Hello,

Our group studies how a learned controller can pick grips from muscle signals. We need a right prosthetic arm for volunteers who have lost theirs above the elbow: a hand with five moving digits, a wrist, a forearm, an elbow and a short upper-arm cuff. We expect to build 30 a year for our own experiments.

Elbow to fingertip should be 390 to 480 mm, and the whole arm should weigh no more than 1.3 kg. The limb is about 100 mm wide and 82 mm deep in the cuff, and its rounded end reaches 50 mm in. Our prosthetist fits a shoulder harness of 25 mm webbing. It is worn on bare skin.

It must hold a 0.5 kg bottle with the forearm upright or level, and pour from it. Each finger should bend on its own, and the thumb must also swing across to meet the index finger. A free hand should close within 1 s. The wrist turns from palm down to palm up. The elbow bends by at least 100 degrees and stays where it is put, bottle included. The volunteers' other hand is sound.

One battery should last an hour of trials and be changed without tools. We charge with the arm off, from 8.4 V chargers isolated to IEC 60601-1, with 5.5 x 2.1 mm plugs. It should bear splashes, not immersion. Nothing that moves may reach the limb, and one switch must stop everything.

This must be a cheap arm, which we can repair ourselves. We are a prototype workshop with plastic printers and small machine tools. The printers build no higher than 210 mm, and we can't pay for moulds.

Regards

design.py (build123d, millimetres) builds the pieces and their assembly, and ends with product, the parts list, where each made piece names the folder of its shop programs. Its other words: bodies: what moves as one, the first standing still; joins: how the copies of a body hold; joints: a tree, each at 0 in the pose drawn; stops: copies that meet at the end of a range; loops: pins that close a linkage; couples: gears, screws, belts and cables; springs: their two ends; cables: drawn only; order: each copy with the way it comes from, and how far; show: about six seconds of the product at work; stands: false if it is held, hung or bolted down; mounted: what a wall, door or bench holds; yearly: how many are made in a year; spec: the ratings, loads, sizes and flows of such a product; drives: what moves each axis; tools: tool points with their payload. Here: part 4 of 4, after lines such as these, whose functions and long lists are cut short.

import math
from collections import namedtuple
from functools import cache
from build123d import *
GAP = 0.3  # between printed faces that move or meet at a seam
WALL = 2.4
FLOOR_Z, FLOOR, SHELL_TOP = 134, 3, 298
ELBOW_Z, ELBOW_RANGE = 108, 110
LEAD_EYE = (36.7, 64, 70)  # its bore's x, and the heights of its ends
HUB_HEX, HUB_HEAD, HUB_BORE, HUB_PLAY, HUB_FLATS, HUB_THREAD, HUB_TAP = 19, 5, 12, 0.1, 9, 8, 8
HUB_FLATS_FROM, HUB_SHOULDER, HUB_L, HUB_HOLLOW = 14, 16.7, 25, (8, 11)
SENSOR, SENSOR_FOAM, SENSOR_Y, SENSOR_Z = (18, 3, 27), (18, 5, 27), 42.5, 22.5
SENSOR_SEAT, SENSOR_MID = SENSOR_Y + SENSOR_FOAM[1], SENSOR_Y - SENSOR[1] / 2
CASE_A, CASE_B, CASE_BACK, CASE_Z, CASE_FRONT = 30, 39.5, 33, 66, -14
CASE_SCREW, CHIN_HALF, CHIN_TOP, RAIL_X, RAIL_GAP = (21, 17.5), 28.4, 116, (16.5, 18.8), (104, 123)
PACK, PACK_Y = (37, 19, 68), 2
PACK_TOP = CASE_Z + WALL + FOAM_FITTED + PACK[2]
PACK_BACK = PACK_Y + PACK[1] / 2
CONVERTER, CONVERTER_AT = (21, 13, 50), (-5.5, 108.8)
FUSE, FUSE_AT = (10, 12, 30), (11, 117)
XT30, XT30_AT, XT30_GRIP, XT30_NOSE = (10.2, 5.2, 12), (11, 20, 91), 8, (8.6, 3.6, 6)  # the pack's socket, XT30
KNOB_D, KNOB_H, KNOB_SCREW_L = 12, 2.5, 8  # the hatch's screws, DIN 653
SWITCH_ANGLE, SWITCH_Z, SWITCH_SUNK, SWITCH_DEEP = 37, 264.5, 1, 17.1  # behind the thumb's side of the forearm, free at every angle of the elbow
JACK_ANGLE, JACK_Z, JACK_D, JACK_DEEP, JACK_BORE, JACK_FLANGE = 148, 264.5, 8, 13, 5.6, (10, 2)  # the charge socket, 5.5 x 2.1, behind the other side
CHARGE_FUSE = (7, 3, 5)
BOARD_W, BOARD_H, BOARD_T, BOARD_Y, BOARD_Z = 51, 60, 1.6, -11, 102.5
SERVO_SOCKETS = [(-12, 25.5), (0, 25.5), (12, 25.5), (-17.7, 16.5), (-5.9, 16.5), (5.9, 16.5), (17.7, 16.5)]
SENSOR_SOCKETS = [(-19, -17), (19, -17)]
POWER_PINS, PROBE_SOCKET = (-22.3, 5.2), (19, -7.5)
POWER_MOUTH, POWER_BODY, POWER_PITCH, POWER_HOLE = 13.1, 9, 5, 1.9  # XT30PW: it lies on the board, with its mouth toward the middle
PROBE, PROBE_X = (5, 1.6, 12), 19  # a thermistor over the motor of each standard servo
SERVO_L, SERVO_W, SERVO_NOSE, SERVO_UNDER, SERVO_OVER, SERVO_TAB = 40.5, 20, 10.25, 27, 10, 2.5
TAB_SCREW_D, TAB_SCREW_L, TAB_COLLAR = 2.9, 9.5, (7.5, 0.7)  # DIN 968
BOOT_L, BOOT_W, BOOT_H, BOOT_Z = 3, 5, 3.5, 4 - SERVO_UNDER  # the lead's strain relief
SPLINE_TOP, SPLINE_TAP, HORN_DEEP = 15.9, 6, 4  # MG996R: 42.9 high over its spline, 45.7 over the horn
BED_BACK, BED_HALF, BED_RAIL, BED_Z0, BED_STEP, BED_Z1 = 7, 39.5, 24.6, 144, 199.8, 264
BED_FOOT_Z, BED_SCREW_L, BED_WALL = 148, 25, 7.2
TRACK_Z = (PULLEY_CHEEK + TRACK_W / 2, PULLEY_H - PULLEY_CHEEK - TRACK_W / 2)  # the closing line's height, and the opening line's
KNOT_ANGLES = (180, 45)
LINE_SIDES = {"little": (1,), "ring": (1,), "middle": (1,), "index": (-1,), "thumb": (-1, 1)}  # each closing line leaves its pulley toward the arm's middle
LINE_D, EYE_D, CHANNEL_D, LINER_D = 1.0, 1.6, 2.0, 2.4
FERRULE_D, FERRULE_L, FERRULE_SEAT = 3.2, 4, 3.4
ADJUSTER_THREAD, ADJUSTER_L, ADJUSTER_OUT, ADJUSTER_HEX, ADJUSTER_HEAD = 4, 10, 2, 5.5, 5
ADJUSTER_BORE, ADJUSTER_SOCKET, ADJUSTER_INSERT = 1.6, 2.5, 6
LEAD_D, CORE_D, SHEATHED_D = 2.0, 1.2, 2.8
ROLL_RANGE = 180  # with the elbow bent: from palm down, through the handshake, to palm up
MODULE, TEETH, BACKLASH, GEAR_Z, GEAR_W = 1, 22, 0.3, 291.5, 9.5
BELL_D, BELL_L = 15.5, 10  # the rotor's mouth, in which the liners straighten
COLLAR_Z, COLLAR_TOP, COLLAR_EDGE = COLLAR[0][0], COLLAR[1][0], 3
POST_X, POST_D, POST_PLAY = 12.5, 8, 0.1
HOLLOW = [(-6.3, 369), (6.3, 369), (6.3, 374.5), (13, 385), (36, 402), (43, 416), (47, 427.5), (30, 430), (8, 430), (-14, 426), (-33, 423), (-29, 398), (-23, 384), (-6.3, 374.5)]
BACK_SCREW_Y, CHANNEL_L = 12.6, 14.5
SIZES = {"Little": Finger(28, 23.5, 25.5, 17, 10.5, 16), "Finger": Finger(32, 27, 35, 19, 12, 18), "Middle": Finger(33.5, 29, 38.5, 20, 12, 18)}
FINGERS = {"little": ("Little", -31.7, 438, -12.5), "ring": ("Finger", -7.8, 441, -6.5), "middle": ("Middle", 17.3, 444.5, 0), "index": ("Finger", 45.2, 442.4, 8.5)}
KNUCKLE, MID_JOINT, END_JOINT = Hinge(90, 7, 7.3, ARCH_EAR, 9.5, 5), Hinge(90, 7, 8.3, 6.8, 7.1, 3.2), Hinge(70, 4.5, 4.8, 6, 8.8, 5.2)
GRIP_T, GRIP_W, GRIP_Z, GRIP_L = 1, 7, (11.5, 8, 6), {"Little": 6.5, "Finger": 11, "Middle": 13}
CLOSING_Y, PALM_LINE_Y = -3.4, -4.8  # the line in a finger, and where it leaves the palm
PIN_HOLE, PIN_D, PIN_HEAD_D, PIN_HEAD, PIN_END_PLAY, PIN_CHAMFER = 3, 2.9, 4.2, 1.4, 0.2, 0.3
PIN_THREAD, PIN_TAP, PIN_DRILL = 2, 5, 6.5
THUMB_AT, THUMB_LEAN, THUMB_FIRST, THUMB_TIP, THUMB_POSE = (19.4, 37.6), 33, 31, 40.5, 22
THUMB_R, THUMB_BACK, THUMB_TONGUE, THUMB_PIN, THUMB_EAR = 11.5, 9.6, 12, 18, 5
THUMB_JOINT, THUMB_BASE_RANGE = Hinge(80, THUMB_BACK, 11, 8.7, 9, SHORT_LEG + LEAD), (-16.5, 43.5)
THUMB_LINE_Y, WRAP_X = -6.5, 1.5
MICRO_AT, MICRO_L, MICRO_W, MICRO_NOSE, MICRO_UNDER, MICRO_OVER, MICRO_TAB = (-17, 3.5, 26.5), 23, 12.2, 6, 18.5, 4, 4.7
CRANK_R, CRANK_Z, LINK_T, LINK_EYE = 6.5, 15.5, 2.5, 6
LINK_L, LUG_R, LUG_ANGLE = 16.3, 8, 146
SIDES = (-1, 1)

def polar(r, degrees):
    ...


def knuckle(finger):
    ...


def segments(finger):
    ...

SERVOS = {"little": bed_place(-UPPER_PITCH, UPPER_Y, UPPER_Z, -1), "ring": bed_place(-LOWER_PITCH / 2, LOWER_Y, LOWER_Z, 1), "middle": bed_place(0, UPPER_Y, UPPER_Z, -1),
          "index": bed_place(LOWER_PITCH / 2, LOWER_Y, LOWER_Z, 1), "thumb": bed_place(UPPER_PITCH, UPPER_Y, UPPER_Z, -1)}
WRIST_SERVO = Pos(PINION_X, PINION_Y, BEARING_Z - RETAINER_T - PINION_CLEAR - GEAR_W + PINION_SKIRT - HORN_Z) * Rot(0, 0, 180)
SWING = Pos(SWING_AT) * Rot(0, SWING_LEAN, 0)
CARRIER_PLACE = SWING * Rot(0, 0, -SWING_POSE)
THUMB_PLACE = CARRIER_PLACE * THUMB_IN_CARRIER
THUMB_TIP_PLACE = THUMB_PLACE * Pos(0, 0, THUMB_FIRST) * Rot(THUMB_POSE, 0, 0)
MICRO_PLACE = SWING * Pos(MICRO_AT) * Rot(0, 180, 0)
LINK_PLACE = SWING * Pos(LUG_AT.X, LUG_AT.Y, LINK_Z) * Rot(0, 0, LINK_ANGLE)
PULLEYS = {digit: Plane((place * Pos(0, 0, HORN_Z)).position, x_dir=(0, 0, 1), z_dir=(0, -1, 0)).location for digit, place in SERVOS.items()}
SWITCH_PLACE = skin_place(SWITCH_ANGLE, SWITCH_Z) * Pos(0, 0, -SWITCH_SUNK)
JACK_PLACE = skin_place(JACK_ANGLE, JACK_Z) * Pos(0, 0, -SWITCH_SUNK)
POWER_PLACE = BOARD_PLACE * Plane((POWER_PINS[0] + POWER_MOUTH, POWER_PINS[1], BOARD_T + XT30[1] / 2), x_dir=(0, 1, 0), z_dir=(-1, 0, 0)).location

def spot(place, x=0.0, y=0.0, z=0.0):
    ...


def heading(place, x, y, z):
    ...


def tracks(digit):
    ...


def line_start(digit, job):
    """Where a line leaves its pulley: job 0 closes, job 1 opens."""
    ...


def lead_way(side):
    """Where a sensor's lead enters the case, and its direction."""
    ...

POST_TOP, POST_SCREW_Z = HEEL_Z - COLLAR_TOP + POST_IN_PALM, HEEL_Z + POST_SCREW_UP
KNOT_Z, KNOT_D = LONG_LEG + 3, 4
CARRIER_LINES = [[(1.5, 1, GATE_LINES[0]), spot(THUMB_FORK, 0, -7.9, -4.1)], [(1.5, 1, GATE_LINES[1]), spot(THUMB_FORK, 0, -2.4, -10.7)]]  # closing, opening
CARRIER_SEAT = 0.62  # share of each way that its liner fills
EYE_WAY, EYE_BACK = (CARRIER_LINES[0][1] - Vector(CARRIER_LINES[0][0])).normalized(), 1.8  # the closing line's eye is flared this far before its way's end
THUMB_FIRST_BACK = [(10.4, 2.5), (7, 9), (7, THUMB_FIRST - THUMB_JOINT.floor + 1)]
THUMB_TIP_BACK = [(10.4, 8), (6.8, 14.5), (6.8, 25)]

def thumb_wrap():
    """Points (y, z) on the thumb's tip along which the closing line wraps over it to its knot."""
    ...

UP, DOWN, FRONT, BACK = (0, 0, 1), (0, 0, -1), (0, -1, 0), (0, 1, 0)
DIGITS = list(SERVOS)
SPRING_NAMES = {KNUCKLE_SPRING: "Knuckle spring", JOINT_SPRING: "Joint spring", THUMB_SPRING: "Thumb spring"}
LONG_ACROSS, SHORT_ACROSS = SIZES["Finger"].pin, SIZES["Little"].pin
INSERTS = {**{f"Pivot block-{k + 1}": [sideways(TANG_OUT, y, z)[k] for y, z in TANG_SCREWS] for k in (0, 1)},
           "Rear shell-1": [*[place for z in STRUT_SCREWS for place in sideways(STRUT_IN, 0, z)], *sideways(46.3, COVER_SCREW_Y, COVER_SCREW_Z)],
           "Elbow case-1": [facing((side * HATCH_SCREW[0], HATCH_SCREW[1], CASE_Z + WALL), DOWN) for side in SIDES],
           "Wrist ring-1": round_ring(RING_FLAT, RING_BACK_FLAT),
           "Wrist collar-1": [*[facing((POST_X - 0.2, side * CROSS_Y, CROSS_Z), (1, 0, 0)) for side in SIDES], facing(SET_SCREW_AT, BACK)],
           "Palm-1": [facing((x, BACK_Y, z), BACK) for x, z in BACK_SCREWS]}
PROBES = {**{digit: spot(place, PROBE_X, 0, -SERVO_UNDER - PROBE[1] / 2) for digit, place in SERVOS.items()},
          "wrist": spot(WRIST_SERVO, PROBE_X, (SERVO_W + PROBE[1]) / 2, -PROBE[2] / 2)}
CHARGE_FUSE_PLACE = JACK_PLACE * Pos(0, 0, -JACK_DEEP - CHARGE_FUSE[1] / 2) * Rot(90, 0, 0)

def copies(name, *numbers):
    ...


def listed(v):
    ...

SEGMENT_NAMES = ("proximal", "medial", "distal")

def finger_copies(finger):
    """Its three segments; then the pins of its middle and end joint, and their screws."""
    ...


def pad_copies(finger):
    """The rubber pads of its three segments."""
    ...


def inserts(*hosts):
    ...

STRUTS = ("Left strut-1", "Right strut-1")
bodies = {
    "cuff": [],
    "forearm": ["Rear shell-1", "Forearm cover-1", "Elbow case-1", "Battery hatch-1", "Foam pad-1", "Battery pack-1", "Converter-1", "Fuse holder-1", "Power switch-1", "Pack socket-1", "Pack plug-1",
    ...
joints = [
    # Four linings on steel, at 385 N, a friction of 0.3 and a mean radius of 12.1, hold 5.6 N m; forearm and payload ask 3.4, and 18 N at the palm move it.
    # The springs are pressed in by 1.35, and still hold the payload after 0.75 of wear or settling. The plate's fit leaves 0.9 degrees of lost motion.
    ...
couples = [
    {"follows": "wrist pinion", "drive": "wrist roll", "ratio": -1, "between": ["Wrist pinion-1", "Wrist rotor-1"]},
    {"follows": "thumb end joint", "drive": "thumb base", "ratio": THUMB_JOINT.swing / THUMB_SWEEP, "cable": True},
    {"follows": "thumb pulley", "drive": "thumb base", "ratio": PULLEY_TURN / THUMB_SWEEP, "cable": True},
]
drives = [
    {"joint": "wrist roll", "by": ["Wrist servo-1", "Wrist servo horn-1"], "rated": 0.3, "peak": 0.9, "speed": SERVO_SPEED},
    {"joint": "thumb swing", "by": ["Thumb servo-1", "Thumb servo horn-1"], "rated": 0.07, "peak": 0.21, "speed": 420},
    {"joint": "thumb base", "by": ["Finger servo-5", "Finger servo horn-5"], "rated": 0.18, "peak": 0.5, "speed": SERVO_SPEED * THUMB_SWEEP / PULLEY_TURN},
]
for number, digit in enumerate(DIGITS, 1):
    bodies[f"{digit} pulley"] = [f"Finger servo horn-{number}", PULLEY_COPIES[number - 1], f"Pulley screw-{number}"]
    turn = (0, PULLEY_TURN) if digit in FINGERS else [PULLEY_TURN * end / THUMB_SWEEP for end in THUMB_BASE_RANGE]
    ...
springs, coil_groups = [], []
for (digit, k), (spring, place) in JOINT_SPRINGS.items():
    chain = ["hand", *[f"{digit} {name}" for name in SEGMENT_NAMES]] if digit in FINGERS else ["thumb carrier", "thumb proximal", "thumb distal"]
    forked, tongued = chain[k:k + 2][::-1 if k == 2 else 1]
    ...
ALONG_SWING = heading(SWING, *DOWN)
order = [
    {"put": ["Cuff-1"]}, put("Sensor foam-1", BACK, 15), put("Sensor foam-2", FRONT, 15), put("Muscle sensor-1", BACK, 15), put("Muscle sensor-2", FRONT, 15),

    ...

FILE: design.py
# Supply and signals
#   7.4 V, 14 A with all servos stalled: pack -> XT30 plug -> 15 A fuse -> 16 A switch, which is also the stop -> converter
#   8.4 V, 1 A: charge socket -> 2 A resettable fuse -> the fused side of the switch; the pack's own circuit balances its cells.
#   The arm is taken off and switched off to be charged, from a charger that is isolated to IEC 60601-1
#   6 V, 16 A: converter -> XT30 socket J1 -> transistors Q1 and Q2 in parallel -> servo sockets J2 to J8; 2.5 A at stall each and 0.7 A for the thumb's swing, 15.7 A in all
#   Each socket has a shunt that U1 reads, and a resettable fuse, F1 to F7, that a stalled servo trips: 1.1 A holding and 2.2 A tripping, 0.3 and 0.6 for the thumb's swing.
#   U1 stops a closing digit at 0.9 A, the rated torque, and then eases it to 0.45 A, which keeps the grip because the liner's friction now helps: five digits hold with 14 W.
#   U1 sums each servo's heat from its own current, and ends a stall after 1 s. A 60 C PTC thermistor on each standard servo, all six in series on J12, backs that up:
#   if any one grows hot, U1 takes no new grip and eases the servos that have drawn most; if it stays hot, or a stall goes on, Q1 and Q2 cut the servos' rail
#   3.3 V, 0.5 A: regulator U2 on the board -> ESP32-S3 module U1, and the muscle sensors on J9 and J10, which it reads on two analog inputs
#   U1 also reads the 6 V rail, which sags as the pack empties; the pack's own circuit cuts it off
#   Each servo holds its own driver and potentiometer, and takes 6 V, ground and one pulse line; there are no brakes or fans
#   The servos' leads are cut to length and crimped into keyed JST XHP-3 plugs. The thumb's servo gets 480 of sheathed 3 x 26 AWG cable in place of its own
# The lines are braided polyethylene, 1 thick and good for 800 N, in PTFE-lined steel coil with brass ferrules. Knots and the board's plugs are left undrawn
YELLOW, LINER, RED, DARK = "#e6e62e plastic", "black plastic", "red plastic", "black rubber"


def cable(d, finish, *runs):
    """Each run is a body and its points; a point may be paired with its direction."""
    points = [(body, *((Vector(p[0]), Vector(p[1])) if len(tuple(p)) == 2 else (Vector(p), None))) for body, *run in runs for p in run]
    through = []
    for k, (body, at, way) in enumerate(points):
        if way is None:
            way = sum(((b[1] - a[1]).normalized() for a, b in zip(points[max(k - 1, 0):k + 1], points[max(k, 1):k + 2])), Vector())
        through.append([body, listed(at), listed(way.normalized())])
    return {"d": d, "finish": finish, "through": through}


def servo_lead(d, *runs):
    """Ground, 6 V and pulse, side by side along one way."""
    way, across = cable(d, DARK, *runs)["through"], Vector(1, 0.3, 0.2)
    cores = [{"d": d, "finish": finish, "through": []} for finish in ("brown plastic", RED, "orange plastic")]
    for body, at, along in way:
        across = (across - Vector(along) * across.dot(Vector(along))).normalized()
        for k, core in enumerate(cores):
            u, v = polar(0.58 * d, 120 * k)
            core["through"].append([body, listed(Vector(at) + across * u + Vector(along).cross(across) * v), along])
    return cores


def running(place, x, y, z, way=UP):
    return spot(place, x, y, z), heading(place, *way)


# Each liner's radius and angle in the rotor's mouth, closing line first; the thumb servo's lead takes the last one
BORE_PLACES = {"little": [(3.7, 225)], "ring": [(3.7, 265)], "middle": [(3.7, 305)], "index": [(0, 280)], "thumb": [(3.7, 345), (3.7, 25)], "lead": [(3.5, 160)]}
PALM_WAYS = {"little": [(-10, -2, 385), (-23, PALM_LINE_Y, 406)], "ring": [(-5, -3.4, 395)], "middle": [(-2.3, -3.4, 385), (-2.3, -4, 402), (8, PALM_LINE_Y, 416.5)],
             "index": [(4.5, 5.5, 386), (15, 6, 400), (29, 5.5, 413)]}
# The thumb's liners pass in front of the micro servo and under its tab: points and directions in the frame of the hinge, closing line first
LINER_FRONT = MICRO_AT[1] - MICRO_W / 2 - 1.3
BAY_WAYS = [[(-13.5, LINER_FRONT, 18.6, (1, 0, 0.5)), (-4.5, -1.3, 22.4, (1, 0, 0.3))], [(-18, LINER_FRONT, 12.8, (1, 0, 0.8)), (-4, 0.3, 20.2, (1, -0.2, 0.3))]]


def through_wrist(r, angle):
    """A way's points in the rotor's mouth, and its point in the palm. It lies straight with the wrist in mid range, and twists by a quarter turn each way."""
    bell = [((*polar(r + 2.2, angle), GEAR_Z), (*polar(-0.5, angle), 1)), ((*polar(r, angle), GEAR_Z + BELL_L), UP)]
    return bell, ((*polar(r, angle - ROLL_RANGE / 2), HOLLOW[0][1]), UP)


def liner_runs(digit, job):
    """From the bed's wall through the rotor to the knuckle or the thumb's carrier; job 0 closes, 1 opens."""
    (x, y, _), (bell, in_palm) = line_start(digit, job), through_wrist(*BORE_PLACES[digit][job])
    top = BED_Z1 + (0 if job else ADJUSTER_OUT + ADJUSTER_HEAD)
    arm, hand = ["forearm", ((x, y, top - FERRULE_L + 0.1), UP), ((x, y, top + 0.1), UP), *bell], ["hand", in_palm]
    if digit in FINGERS:
        return [arm, hand + PALM_WAYS[digit] + [running(knuckle(digit), 0, PALM_LINE_Y, z) for z in (-CHANNEL_L - 0.1, FERRULE_L - CHANNEL_L - 0.1)]]
    start, end = map(Vector, CARRIER_LINES[job])
    way = end - start
    hand += [running(SWING, *point) for point in BAY_WAYS[job]]
    return [arm, hand, ["thumb carrier", *[running(CARRIER_PLACE, *(start + way * CARRIER_SEAT - way.normalized() * back), way) for back in (FERRULE_L + 0.1, 0.1)]]]


def digit_runs(digit, job):
    if digit in FINGERS:
        places, size = segments(digit), SIZES[FINGERS[digit][0]]
        spans = [(KNUCKLE.window, size.first - MID_JOINT.floor), (MID_JOINT.window, size.second - END_JOINT.window), (END_JOINT.floor, KNOT_Z)]
        return [["hand", running(places[0], 0, PALM_LINE_Y, -KNUCKLE.floor)],
                *[[f"{digit} {name}", *[running(place, 0, CLOSING_Y, z) for z in span]] for name, place, span in zip(SEGMENT_NAMES, places, spans)]]
    if job:
        over = THUMB_BACK + LINE_D / 2 + 0.1
        return [["thumb carrier", spot(CARRIER_PLACE, *CARRIER_LINES[job][1])],
                ["thumb proximal", *[running(THUMB_PLACE, 0, *polar(over, a), (0, *polar(1, a + 90))) for a in (-45, 0)], *[spot(THUMB_PLACE, 0, y, z) for y, z in THUMB_FIRST_BACK[1:]]],
                ["thumb distal", running(THUMB_TIP_PLACE, 0, over, 0), running(THUMB_TIP_PLACE, 0, over, 7), *[spot(THUMB_TIP_PLACE, 0, y, z) for y, z in THUMB_TIP_BACK[1:]]]]
    return [["thumb carrier", spot(CARRIER_PLACE, *(CARRIER_LINES[job][1] - EYE_WAY * EYE_BACK))],
            ["thumb proximal", *[running(THUMB_PLACE, 0, THUMB_LINE_Y, z) for z in (THUMB_JOINT.window, THUMB_FIRST - THUMB_JOINT.floor)]],
            ["thumb distal", *[running(THUMB_TIP_PLACE, 0, THUMB_LINE_Y, z) for z in (THUMB_JOINT.window, 12)], spot(THUMB_TIP_PLACE, WRAP_X * 0.85, -10, 23.2), *[spot(THUMB_TIP_PLACE, WRAP_X, y, z) for y, z in thumb_wrap()[1:]]]]


cables = []
for digit in DIGITS:
    for job, side in enumerate(LINE_SIDES[digit]):
        # From its knot, a closing line lies a quarter of a turn on its pulley, and the opening line five eighths
        wrap = [f"{digit} pulley", *[running(PULLEYS[digit], *polar(tracks(digit)[job], a), TRACK_Z[job], (*polar(side, a + 90), 0)) for a in (KNOT_ANGLES[job], *((180 + side * 50,), (120, 195))[job])]]
        liner = liner_runs(digit, job)
        cables += [cable(LINE_D, YELLOW, wrap, ["forearm", (line_start(digit, job), UP)], *liner, *digit_runs(digit, job)), cable(LINER_D, LINER, *liner)]
        cables += [cable(FERRULE_D, "brass", run) for run in ([liner[-1][0], *liner[-1][-2:]], liner[0][:3])[:job + 1]]
# A crimped sleeve splices the opening line on the back of the thumb's end joint
cables.append(cable(2.4, "stainless steel", ["thumb distal", *[running(THUMB_TIP_PLACE, 0, *polar(THUMB_BACK + 1.2, a), (0, *polar(1, a + 90))) for a in (-28, -6)]]))

PLUG_Y = BOARD_Y - BOARD_T - 9
OVER_PACK, ON_PACK = BED_Z0 - 1.6, PACK_TOP + 1.2  # the servos' leads cross the pack above the others


def to_socket(lane, socket, back=22):
    """Behind the lower servos, over the pack and down the board's face."""
    x, z = socket[0], BOARD_Z + socket[1]
    return [((lane, back, OVER_PACK + 8), DOWN), ((lane, back - 8, OVER_PACK), FRONT), ((lane, -18, OVER_PACK), FRONT), ((x, PLUG_Y - 7, min(z + 7, OVER_PACK - 7)), DOWN), ((x, PLUG_Y, z), BACK)]


def lead_exit(place):
    return running(place, -SERVO_NOSE - BOOT_L, 0, BOOT_Z, (-1, 0, 0))


bell, in_palm = through_wrist(*BORE_PLACES["lead"][0])
for route in [
    [lead_exit(SERVOS["little"]), (-17, 24, 185), *to_socket(-14, SERVO_SOCKETS[3])],
    [lead_exit(SERVOS["thumb"]), (17, 24, 185), *to_socket(14, SERVO_SOCKETS[6])],
    *[[lead_exit(SERVOS[digit]), ((side * 11.5, 21, 201), BACK), ((side * 11.5, 27.5, 193), DOWN), *to_socket(side * 11.5, SERVO_SOCKETS[k])] for digit, side, k in (("ring", -1, 0), ("index", 1, 2))],
    [lead_exit(SERVOS["middle"]), (3, 24, 185), *to_socket(6, SERVO_SOCKETS[1])],
    [lead_exit(WRIST_SERVO), ((27, 24, 252.5), BACK), ((23, 30.5, 250), (-1, 0.3, -0.6)), (14, 31.5, 238), (11, 31, 200), *to_socket(8.7, SERVO_SOCKETS[5])],
]:
    cables += servo_lead(CORE_D, ["forearm", *route])
cables.append(cable(SHEATHED_D, DARK, ["hand", running(MICRO_PLACE, 12.5, 3, -MICRO_UNDER, DOWN), running(MICRO_PLACE, 19, 5, -MICRO_UNDER - 6.5, (1, 0, 0)),
                                       running(MICRO_PLACE, 26, 6, -MICRO_UNDER), (-2, 6.5, 395), (in_palm[0], DOWN)],
                    ["forearm", *[(at, -Vector(way)) for at, way in bell[::-1]], (-12, 3, 278), (-22, 7, 268), (-24, 13, 257.5), (-24, 25, 251.5), ((-18, 31.5, 242), (1, 0.3, -1.5)), (-8, 32, 200),
                     *to_socket(-8.5, SERVO_SOCKETS[4])]))


def probe_end(servo, end, way):
    """A thermistor's upper (1) or lower (-1) end, and the way in which its lead runs there."""
    return PROBES[servo] + Vector(0, 0, end * PROBE[2] / 2), way


# The thermistors' two-core lead runs from one to the next, and on to the board
cables += [cable(CORE_D, DARK, ["forearm", *run]) for run in (
    [probe_end("wrist", -1, DOWN), ((-9, 8.4, 263), DOWN), ((-18, 8.4, 255), (-1, 0, -0.5)), ((-22, 14, 251.5), BACK), ((-21.3, 24, 250.5), BACK), ((-21, 28.2, 246.3), DOWN), probe_end("little", 1, DOWN)],
    [probe_end("little", -1, DOWN), ((-10.5, 28, 223), (1, 0, 0)), probe_end("middle", -1, UP)],
    [probe_end("middle", 1, UP), ((10.5, 28, 248.5), (1, 0, 0)), probe_end("thumb", 1, DOWN)],
    [probe_end("thumb", -1, DOWN), ((21, 28, 208), DOWN), (21.5, 26, 194), (17, 20, 181), probe_end("index", 1, DOWN)],
    [probe_end("index", -1, DOWN), ((7, 19.3, 153), (-1, 0, 0)), ((-7, 19.3, 153), (-1, 0, 0)), probe_end("ring", -1, UP)],
    [probe_end("ring", 1, UP), ((-7, 19.5, 174.5), (1, 0, 0)), ((-2.5, 21, 169.5), DOWN), *to_socket(-5.5, PROBE_SOCKET)])]

BEHIND_PACK, UNIT_FACE = PACK_Y + PACK[1] / 2 + 3, CASE_BACK - WALL - CONVERTER[1]
(conv_x, conv_z), (fuse_x, fuse_z), (plug_x, plug_y, plug_z) = CONVERTER_AT, FUSE_AT, XT30_AT
FUSE_Y = CASE_BACK - WALL - FUSE[1] / 2
POWER_D = 2.2  # 16 AWG wire, which the 15 A fuse protects


def to_switch(side):
    """Up the shell's wall, beside the servos, to a tab of the switch."""
    return [(17 + side * 1.2, 27.5 + side, 155), ((35, 21 + side * 1.2, 207), UP), ((34.5, 21 + side * 1.2, 243), UP), (30.5 + side * 1.4, 12, 255),
            running(SWITCH_PLACE, side * 3.5, 2.4, 2 - SWITCH_DEEP, (0.5, -1, 0))]


def to_jack(side):
    """Up the other wall to the charge socket."""
    return [(-24, 28 + side * 1.2, 184 - side), ((-35, 21 + side * 1.2, 207), UP), ((-34.5, 21 + side * 1.2, 243), UP)]


def over_pack(x):
    return [((x, BEHIND_PACK + 2, FLOOR_Z), UP), ((x, BEHIND_PACK - 5, ON_PACK), FRONT), ((x, -20, ON_PACK), FRONT), ((x, PLUG_Y - 9.5, ON_PACK - 11), DOWN)]


def to_board(x, socket):
    sx, sz = socket[0], BOARD_Z + socket[1]
    return [*over_pack(x), ((sx, PLUG_Y - 7, sz + 7), DOWN), ((sx, PLUG_Y, sz), BACK)]


def to_plug(side):
    """Across the board's face and round into a sleeved cup of the lying plug."""
    cup, r = spot(POWER_PLACE, side * POWER_PITCH / 2, 0, -XT30_GRIP), 8
    return [(cup + Vector(4, -2 * r, 1), (1, 0, -0.3)), (cup + Vector(4 + r, -r, 0), BACK), (cup + Vector(4, 0, 0), (-1, 0, 0)), (cup, (-1, 0, 0))]


cables += [
    *[cable(POWER_D, finish, ["forearm", ((-11 - side * 1.5, PACK_BACK, CASE_Z + 15), (-0.3, 1, -0.5)), (-9 - side * 1.5, plug_y - 1 + side * 1.2, CASE_Z + 7.5),
                              ((plug_x - 7 + side * 2.5, plug_y + side * 1.5, CASE_Z + 4), (1, 0, 0)), ((plug_x + side * 2.5, plug_y, plug_z - XT30[2] / 2 - XT30_GRIP), UP)]) for finish, side in ((RED, 1), (DARK, -1))],
    cable(POWER_D, RED, ["forearm", ((plug_x + 2.5, plug_y, plug_z + XT30[2] / 2), UP), ((fuse_x + 2, plug_y + 1, fuse_z - FUSE[2] / 2), UP)]),
    cable(POWER_D, DARK, ["forearm", ((plug_x - 2.5, plug_y, plug_z + XT30[2] / 2), (0, -0.7, 1)), (5, BEHIND_PACK, conv_z - 4), ((conv_x + 7, UNIT_FACE, conv_z + 3), (0, 1, 0.7))]),
    cable(POWER_D, RED, ["forearm", ((fuse_x + 1, FUSE_Y, fuse_z + FUSE[2] / 2), UP), *to_switch(1)]),
    cable(POWER_D, RED, ["forearm", ((conv_x + 7, UNIT_FACE, conv_z + 12), (0, -1, 0.7)), (5, BEHIND_PACK + 1, FLOOR_Z - 5), (8, 21, FLOOR_Z + 2), (11, 26, FLOOR_Z + 9), *to_switch(-1)]),
    *[cable(POWER_D, finish, ["forearm", ((conv_x + dx, UNIT_FACE, conv_z + 8), (0, -1, 0.7)), ((lane, BEHIND_PACK + 0.5, conv_z + 16), UP), *over_pack(lane), *to_plug(side)])
      for finish, dx, lane, side in ((RED, 0, -5, 1), (DARK, -4, -10, -1))],
    cable(POWER_D, RED, ["forearm", ((fuse_x - 2, FUSE_Y + 1, fuse_z + FUSE[2] / 2), UP), ((9, FUSE_Y + 1, FLOOR_Z + 3), UP), (7, 33, 150), (-3, 33, 163), *to_jack(1),
                         running(CHARGE_FUSE_PLACE, -CHARGE_FUSE[0] / 2, 0, 0, (1, 0, 0))]),
    cable(POWER_D, DARK, ["forearm", ((conv_x - 6, 24, conv_z + CONVERTER[2] / 2), UP), (-16, 27.5, 155), *to_jack(-1), running(JACK_PLACE, -3.25, 0, 2 - JACK_DEEP, (1, 0, 0))]),
]
for side, socket in zip(SIDES, SENSOR_SOCKETS):  # up its groove, over the socket's end and through the block's eye; a loop 80 long serves the elbow, which asks for 40
    y, (eye, low, high) = side * (SENSOR_Y + LEAD_D / 2 + GAP), LEAD_EYE
    over = [((0, y, 41), UP), (6, 42.5, 46.5), (20, 38, 47.5), (31, 19, 56), (34, 6, 60)] if side > 0 else [((0, y, 43), UP), (0, y, 50), (-6, -42, 55), (-20, -34, 60), (-31, -12, 60)]
    at, way = lead_way(side)
    cables.append(cable(LEAD_D, DARK, ["cuff", ((0, side * SENSOR_MID, SENSOR_Z + SENSOR[2] / 2), (0, side, 1.2)), *over,
                                       ((side * eye, 0, low), UP), ((side * eye, 0, high), UP), ((side * 35.5, -7, 77), FRONT), ((side * 32.5, -14, 69), DOWN), ((side * 31.8, -5, 62), BACK)],
                        ["forearm", (side * 33, 9, 64), ((side * 33, 18, 77), (0, 0.3, 1)), (at - way * 3, way), (at + way * 4, way),
                         ((side * 20.7, 17.5, RAIL_GAP[0]), (0, -0.3, 1)), ((side * 15, 15.5, RAIL_GAP[1] - 2), UP), *to_board(side * 15, socket)]))

BLACK, STEEL = "#222224 plastic", "stainless steel"
PRINTED = ["Cuff", "Pivot block", "Left strut", "Right strut", "Pivot cap", "Forearm cover", "Rear shell", "Elbow case", "Battery hatch", "Servo bed",
           "Line guide", "Wrist ring", "Bearing retainer",
           "Wrist collar", "Collar cap", "Palm", "Hand cover", *[f"{size} {name}" for size in SIZES for name in SEGMENT_NAMES], "Thumb carrier", "Thumb proximal", "Thumb distal"]
# Pin, crank, pulley, pinion, post and cap screws, the line adjusters and the elbow's nuts go into metal with weak thread locker
STANDARD = {"Sunk screw": "ISO10642 M3x8", "Strut screw": "ISO4762 M3x12", "Cover screw": "ISO7380 M3x8", "Cross screw": "ISO7045 M3x8", "Pulley screw": "ISO7045 M3x12",
            "Pinion screw": "ISO7045 M3x10", "Pin screw": "ISO7045 M2x4", "Set screw": "ISO4026 M3x10", "Tapping screw": "TAPPING 2.9x9.5", "Bed screw": f"TAPPING 2.9x{BED_SCREW_L}",
            "Collar screw": "TAPPING 2.9x32", "Board screw": "TAPPING 2.2x6.5", "Small screw": "TAPPING 2.2x9.5", "Post screw": "ISO10642 M3x12", "Crank screw": "ISO7045 M2x6",
            "Ring screw": "ISO7380 M3x8", "Insert": "INSERT M3x4", "Adjuster insert": f"INSERT M{ADJUSTER_THREAD}x{ADJUSTER_INSERT}", "Thin nut": "ISO4035 M8x1",
            "Bearing outer ring": "BEARING 6805", "Bearing inner ring": "BEARING 6805", "Power switch": "SWITCH rocker", "Charge socket": "JACK 5.5x2.1", "Socket nut": "ISO4035 M8x1"}
SERVO, MICRO_SERVO = "hobby servo MG996R, 6 V, 1.0 N m and 2.5 A at stall, with JST XHP-3 plug", "micro servo MG90S, 6 V, 0.2 N m and 0.7 A at stall, with JST XHP-3 plug"


def made(name, material, finish, **more):
    return {name: {"folder": name.lower().replace(" ", "_"), "material": material, "finish": finish, **more}}


def unit(name, bought, grams, finish="black plastic", **more):
    return {name: {"bought": bought, "finish": finish, "grams": grams, **more}}


def thread(male, d, pitch, start, end):
    """Its ends are points, or heights on the piece's axis."""
    return {"male": male, "d": d, "pitch": pitch, **{key: list(at) if isinstance(at, tuple) else [0, 0, at] for key, at in (("from", start), ("to", end))}}


HORN_THREAD = [thread(False, 3, 0.5, SPLINE_TOP, SPLINE_TOP - SPLINE_TAP)]
pieces = {name: {"bought": size} for name, size in STANDARD.items()}
pieces["Cover screw"]["finish"] = STEEL
for entry in [
    *[made(name, "PETG", BLACK) for name in PRINTED],
    *[made(name, "PA12", "#d8d8d2 plastic") for name in ("Finger pulley", "Thumb pulley", "Wrist rotor", "Wrist pinion", "Thumb link")],
    *[made(name, "stainless steel 303", STEEL, threads=[thread(False, PIN_THREAD, 0.4, -across - PIN_END_PLAY, PIN_TAP - across - PIN_END_PLAY)])
      for name, across in (("Joint pin", LONG_ACROSS), ("Short joint pin", SHORT_ACROSS))],
    *[made(name, "stainless steel 303", STEEL) for name in ("Knurled pin", "Plain pin")],
    made("Wrist post", "stainless steel 303", STEEL, threads=[thread(False, 3, 0.5, *[(0, side * POST_D / 2, POST_SCREW_Z - COLLAR_TOP) for side in SIDES])]),
    made("Pivot hub", "stainless steel 303", STEEL, threads=[thread(True, HUB_THREAD, 1, HUB_L, HUB_SHOULDER + 1.5), thread(False, 3, 0.5, HUB_L, HUB_L - HUB_TAP)]),
    made("Line adjuster", "brass C360", "brass", threads=[thread(True, ADJUSTER_THREAD, 0.7, -ADJUSTER_L, -1.2)]),
    *[made(name, "stainless spring steel 301", STEEL) for name in SPRING_NAMES.values()], *[made(name, "PTFE", "white plastic") for name in ("Knuckle sleeve", "Joint sleeve")],
    made("Pressure plate", "stainless steel 304", STEEL), made("Link bush", "brass C360", "brass"),
    made("Line sleeve", "acetal (POM)", "black plastic"), made("Friction disc", "phenolic laminate", "#3a2018 plastic"), made("Controller board", "FR4", "green plastic"),
    unit("Finger servo", SERVO, 52), unit("Finger servo horn", SERVO, 3, threads=HORN_THREAD), unit("Wrist servo", SERVO, 52), unit("Wrist servo horn", SERVO, 3, threads=HORN_THREAD),
    unit("Thumb servo", MICRO_SERVO, 12.5), unit("Thumb servo horn", MICRO_SERVO, 1, threads=[thread(False, 2, 0.4, (0, CRANK_R, CRANK_Z), (0, CRANK_R, CRANK_Z - 3.4))]),
    unit("Servo screw", "pan-head tapping screw with collar DIN 968 ST2.9x9.5", 0.9, "zinc steel", material="steel", threads=[thread(True, TAB_SCREW_D, -1.1, 0, -TAB_SCREW_L)]),
    unit("Disc spring", "disc spring DIN 2093 20 x 8.2 x 0.6, 1.3 high, 412 N", 1.2, "blackened steel", material="spring steel"),
    unit("Wear shim", "shim ring DIN 988 20 x 28 x 0.5, stainless", 1.2, STEEL, material="stainless steel 304"),
    unit("Battery pack", "lithium-ion pack 2S 7.4 V 2600 mAh 20 A with protection and balancing circuit and thermistor", 98, "blue plastic"),
    unit("Foam pad", "self-adhesive foam pad 28 x 14 x 3", 0.2, "black rubber", material="foam"),
    unit("Pack plug", "XT30 plug on the pack's leads, 15 A, 30 A peak", 1, "yellow plastic"), unit("Pack socket", "XT30 socket, 15 A, 30 A peak", 1, "yellow plastic"),
    unit("Board plug", "XT30 plug on the converter's leads, 15 A, 30 A peak", 1, "yellow plastic"), unit("Board socket", "XT30PW right-angle board socket, 15 A, 30 A peak", 1, "yellow plastic"),
    unit("Charge fuse", "resettable fuse 2 A 16 V, leaded", 0.3, "yellow plastic"), unit("Socket cap", "rubber sealing cap for a 5.5 mm DC socket", 0.2, "black rubber", material="rubber"),
    unit("Vent mesh", "self-adhesive water-repellent vent mesh 31 x 36, IPX4", 0.2),
    *[unit(f"{size} pad", f"self-adhesive rubber sheet {GRIP_T} thick, cut to {GRIP_W} x {length}", 0.1, "black rubber", material="rubber") for size, length in GRIP_L.items()],
    unit("Palm pad", "self-adhesive rubber sheet 1.5 thick, cut to 32 x 14", 0.8, "black rubber", material="rubber"),
    unit("Hatch screw", "knurled thumb screw DIN 653 M3x8", 2.6, STEEL, threads=[thread(True, 3, 0.5, 0, -KNOB_SCREW_L)]),
    unit("Converter", "step-down converter (BEC) 7.4 V to 6 V, 16 A, 20 A peak", 30, "red plastic"),
    unit("Fuse holder", "in-line holder with mini blade fuse 15 A 32 V", 7),
    unit("Muscle sensor", "flat dry-electrode EMG sensor with amplifier, 3.3 V 3 mA", 3, "grey plastic"),
    unit("Sensor foam", "double-sided soft foam pad 18 x 27 x 5", 0.3, "black rubber", material="foam"),
    unit("Thermistor", "self-adhesive PTC limit temperature probe 60 C", 0.4),
]:
    pieces.update(entry)

joins = [
    *[[copy, host, "press"] for host in INSERTS for copy in inserts(host)], *[[copy, "Servo bed-1", "press"] for copy in copies("Adjuster insert", *range(1, 6))],
    *[[copy, "Palm-1", "press"] for copy in copies("Knurled pin", 1, 2, 3)],
    *[[f"Sensor foam-{n}", other, "glue"] for n in (1, 2) for other in ("Cuff-1", f"Muscle sensor-{n}")],
    *[[f"Thermistor-{n}", servo, "glue"] for n, servo in enumerate([*copies("Finger servo", *range(1, 6)), "Wrist servo-1"], 1)], *[[copy, "Rear shell-1", "glue"] for copy in copies("Vent mesh", 1, 2)],
    ["Converter-1", "Elbow case-1", "glue"], ["Fuse holder-1", "Elbow case-1", "glue"], ["Foam pad-1", "Battery hatch-1", "glue"],
    ["Palm pad-1", "Palm-1", "glue"], *[[pad, part, "glue"] for finger in FINGERS for pad, part in zip(pad_copies(finger), finger_copies(finger)[0])],
    # Thread locker keeps the elbow's nuts where they are set
    *[[f"Thin nut-{n}", f"Pivot hub-{n}", "glue"] for n in (1, 2)],
    *[[f"Pivot hub-{n}", strut, "press"] for n, strut in enumerate(STRUTS, 1)],
    ["Board socket-1", "Controller board-1", "solder"], ["Board plug-1", "Board socket-1", "press"], ["Charge fuse-1", "Charge socket-1", "solder"], ["Socket cap-1", "Charge socket-1", "press"],
    # The linings, the shims and the pack's socket are bonded with epoxy
    *[[f"Friction disc-{n + k}", f"Pivot block-{n}", "glue"] for n in (1, 2) for k in (0, 2)], *[[f"Wear shim-{n}", strut, "glue"] for n, strut in enumerate(STRUTS, 1)],
    ["Pack socket-1", "Elbow case-1", "glue"], ["Pack plug-1", "Pack socket-1", "press"], ["Power switch-1", "Rear shell-1", "snap"],
]

def pose(seconds, elbow, roll, swing, thumb, curls):
    """Curls: the knuckles' angles, from the little finger to the index."""
    return {"move": {"elbow": elbow, "wrist roll": roll, "thumb swing": swing, "thumb base": thumb, **{f"{finger} knuckle": curl for finger, curl in zip(FINGERS, curls)}}, "seconds": seconds}


OPEN, HOLDING, PINCH, FIST, POINTING = (0, 0, 0, 0), (46, 42, 38, 35), (6, 8, 12, 40), (70, 70, 70, 70), (70, 70, 70, 0)
product = {
    "name": "Myoelectric prosthetic arm",
    "yearly": 30,
    "pieces": pieces,
    "bodies": bodies,
    "joins": joins,
    "joints": joints,
    "stops": [{"joint": "elbow", "at": end, "between": ["Right strut-1", "Pivot block-2"]} for end in (0, ELBOW_RANGE)]
             + [{"joint": "thumb base", "at": THUMB_BASE_RANGE[0], "between": ["Thumb proximal-1", "Thumb carrier-1"]}],
    "loops": [{"between": ["thumb link", "thumb crank"], "at": listed(spot(LINK_PLACE, LINK_L, 0, LINK_T / 2)), "axis": listed(ALONG_SWING)}],
    "couples": couples,
    "springs": springs,
    "drives": drives,
    "tools": [{"on": "Palm-1", "at": [10, -35, 420], "payload_kg": 0.5}],
    "cables": cables,
    "order": order,
    # The wearer's other hand sets the elbow, and servos move the rest.
    "show": [pose(1.1, 80, 90, 90, -15, OPEN), pose(0.6, 80, 90, 90, -10, HOLDING), pose(0.8, 95, 15, 90, -10, HOLDING), pose(0.7, 80, 90, 80, -15, OPEN),
             pose(0.6, 80, 90, 80, -10.5, PINCH), pose(0.8, 90, 180, 0, 0, OPEN), pose(0.7, 90, 180, 0, 0, FIST), pose(1.2, 0, 0, 0, 0, POINTING), pose(0.7, 0, 0, 0, 0, OPEN)],
    # It is worn on the bare skin, or over a liner with a window at each sensor. The short cuff only locates the arm: a shoulder harness, fitted to each wearer,
    # carries it by the six slots. Two of its straps pull along the arm, 75 across from where the limb's end bears, and take the level forearm's moment with 55 N together.
    # Two on the side away from the fold take the friction's moment when the elbow is raised
    "stands": False,
    "mounted": ["Cuff-1"],
    "spec": {"grams": 1300, "size": [None, None, 545], "volts": 7.4,
             # The payload, with the arm upright and with it level
             "loads": [{"on": "Palm-1", "newtons": 5, "way": list(way)} for way in (DOWN, BACK)]},
}
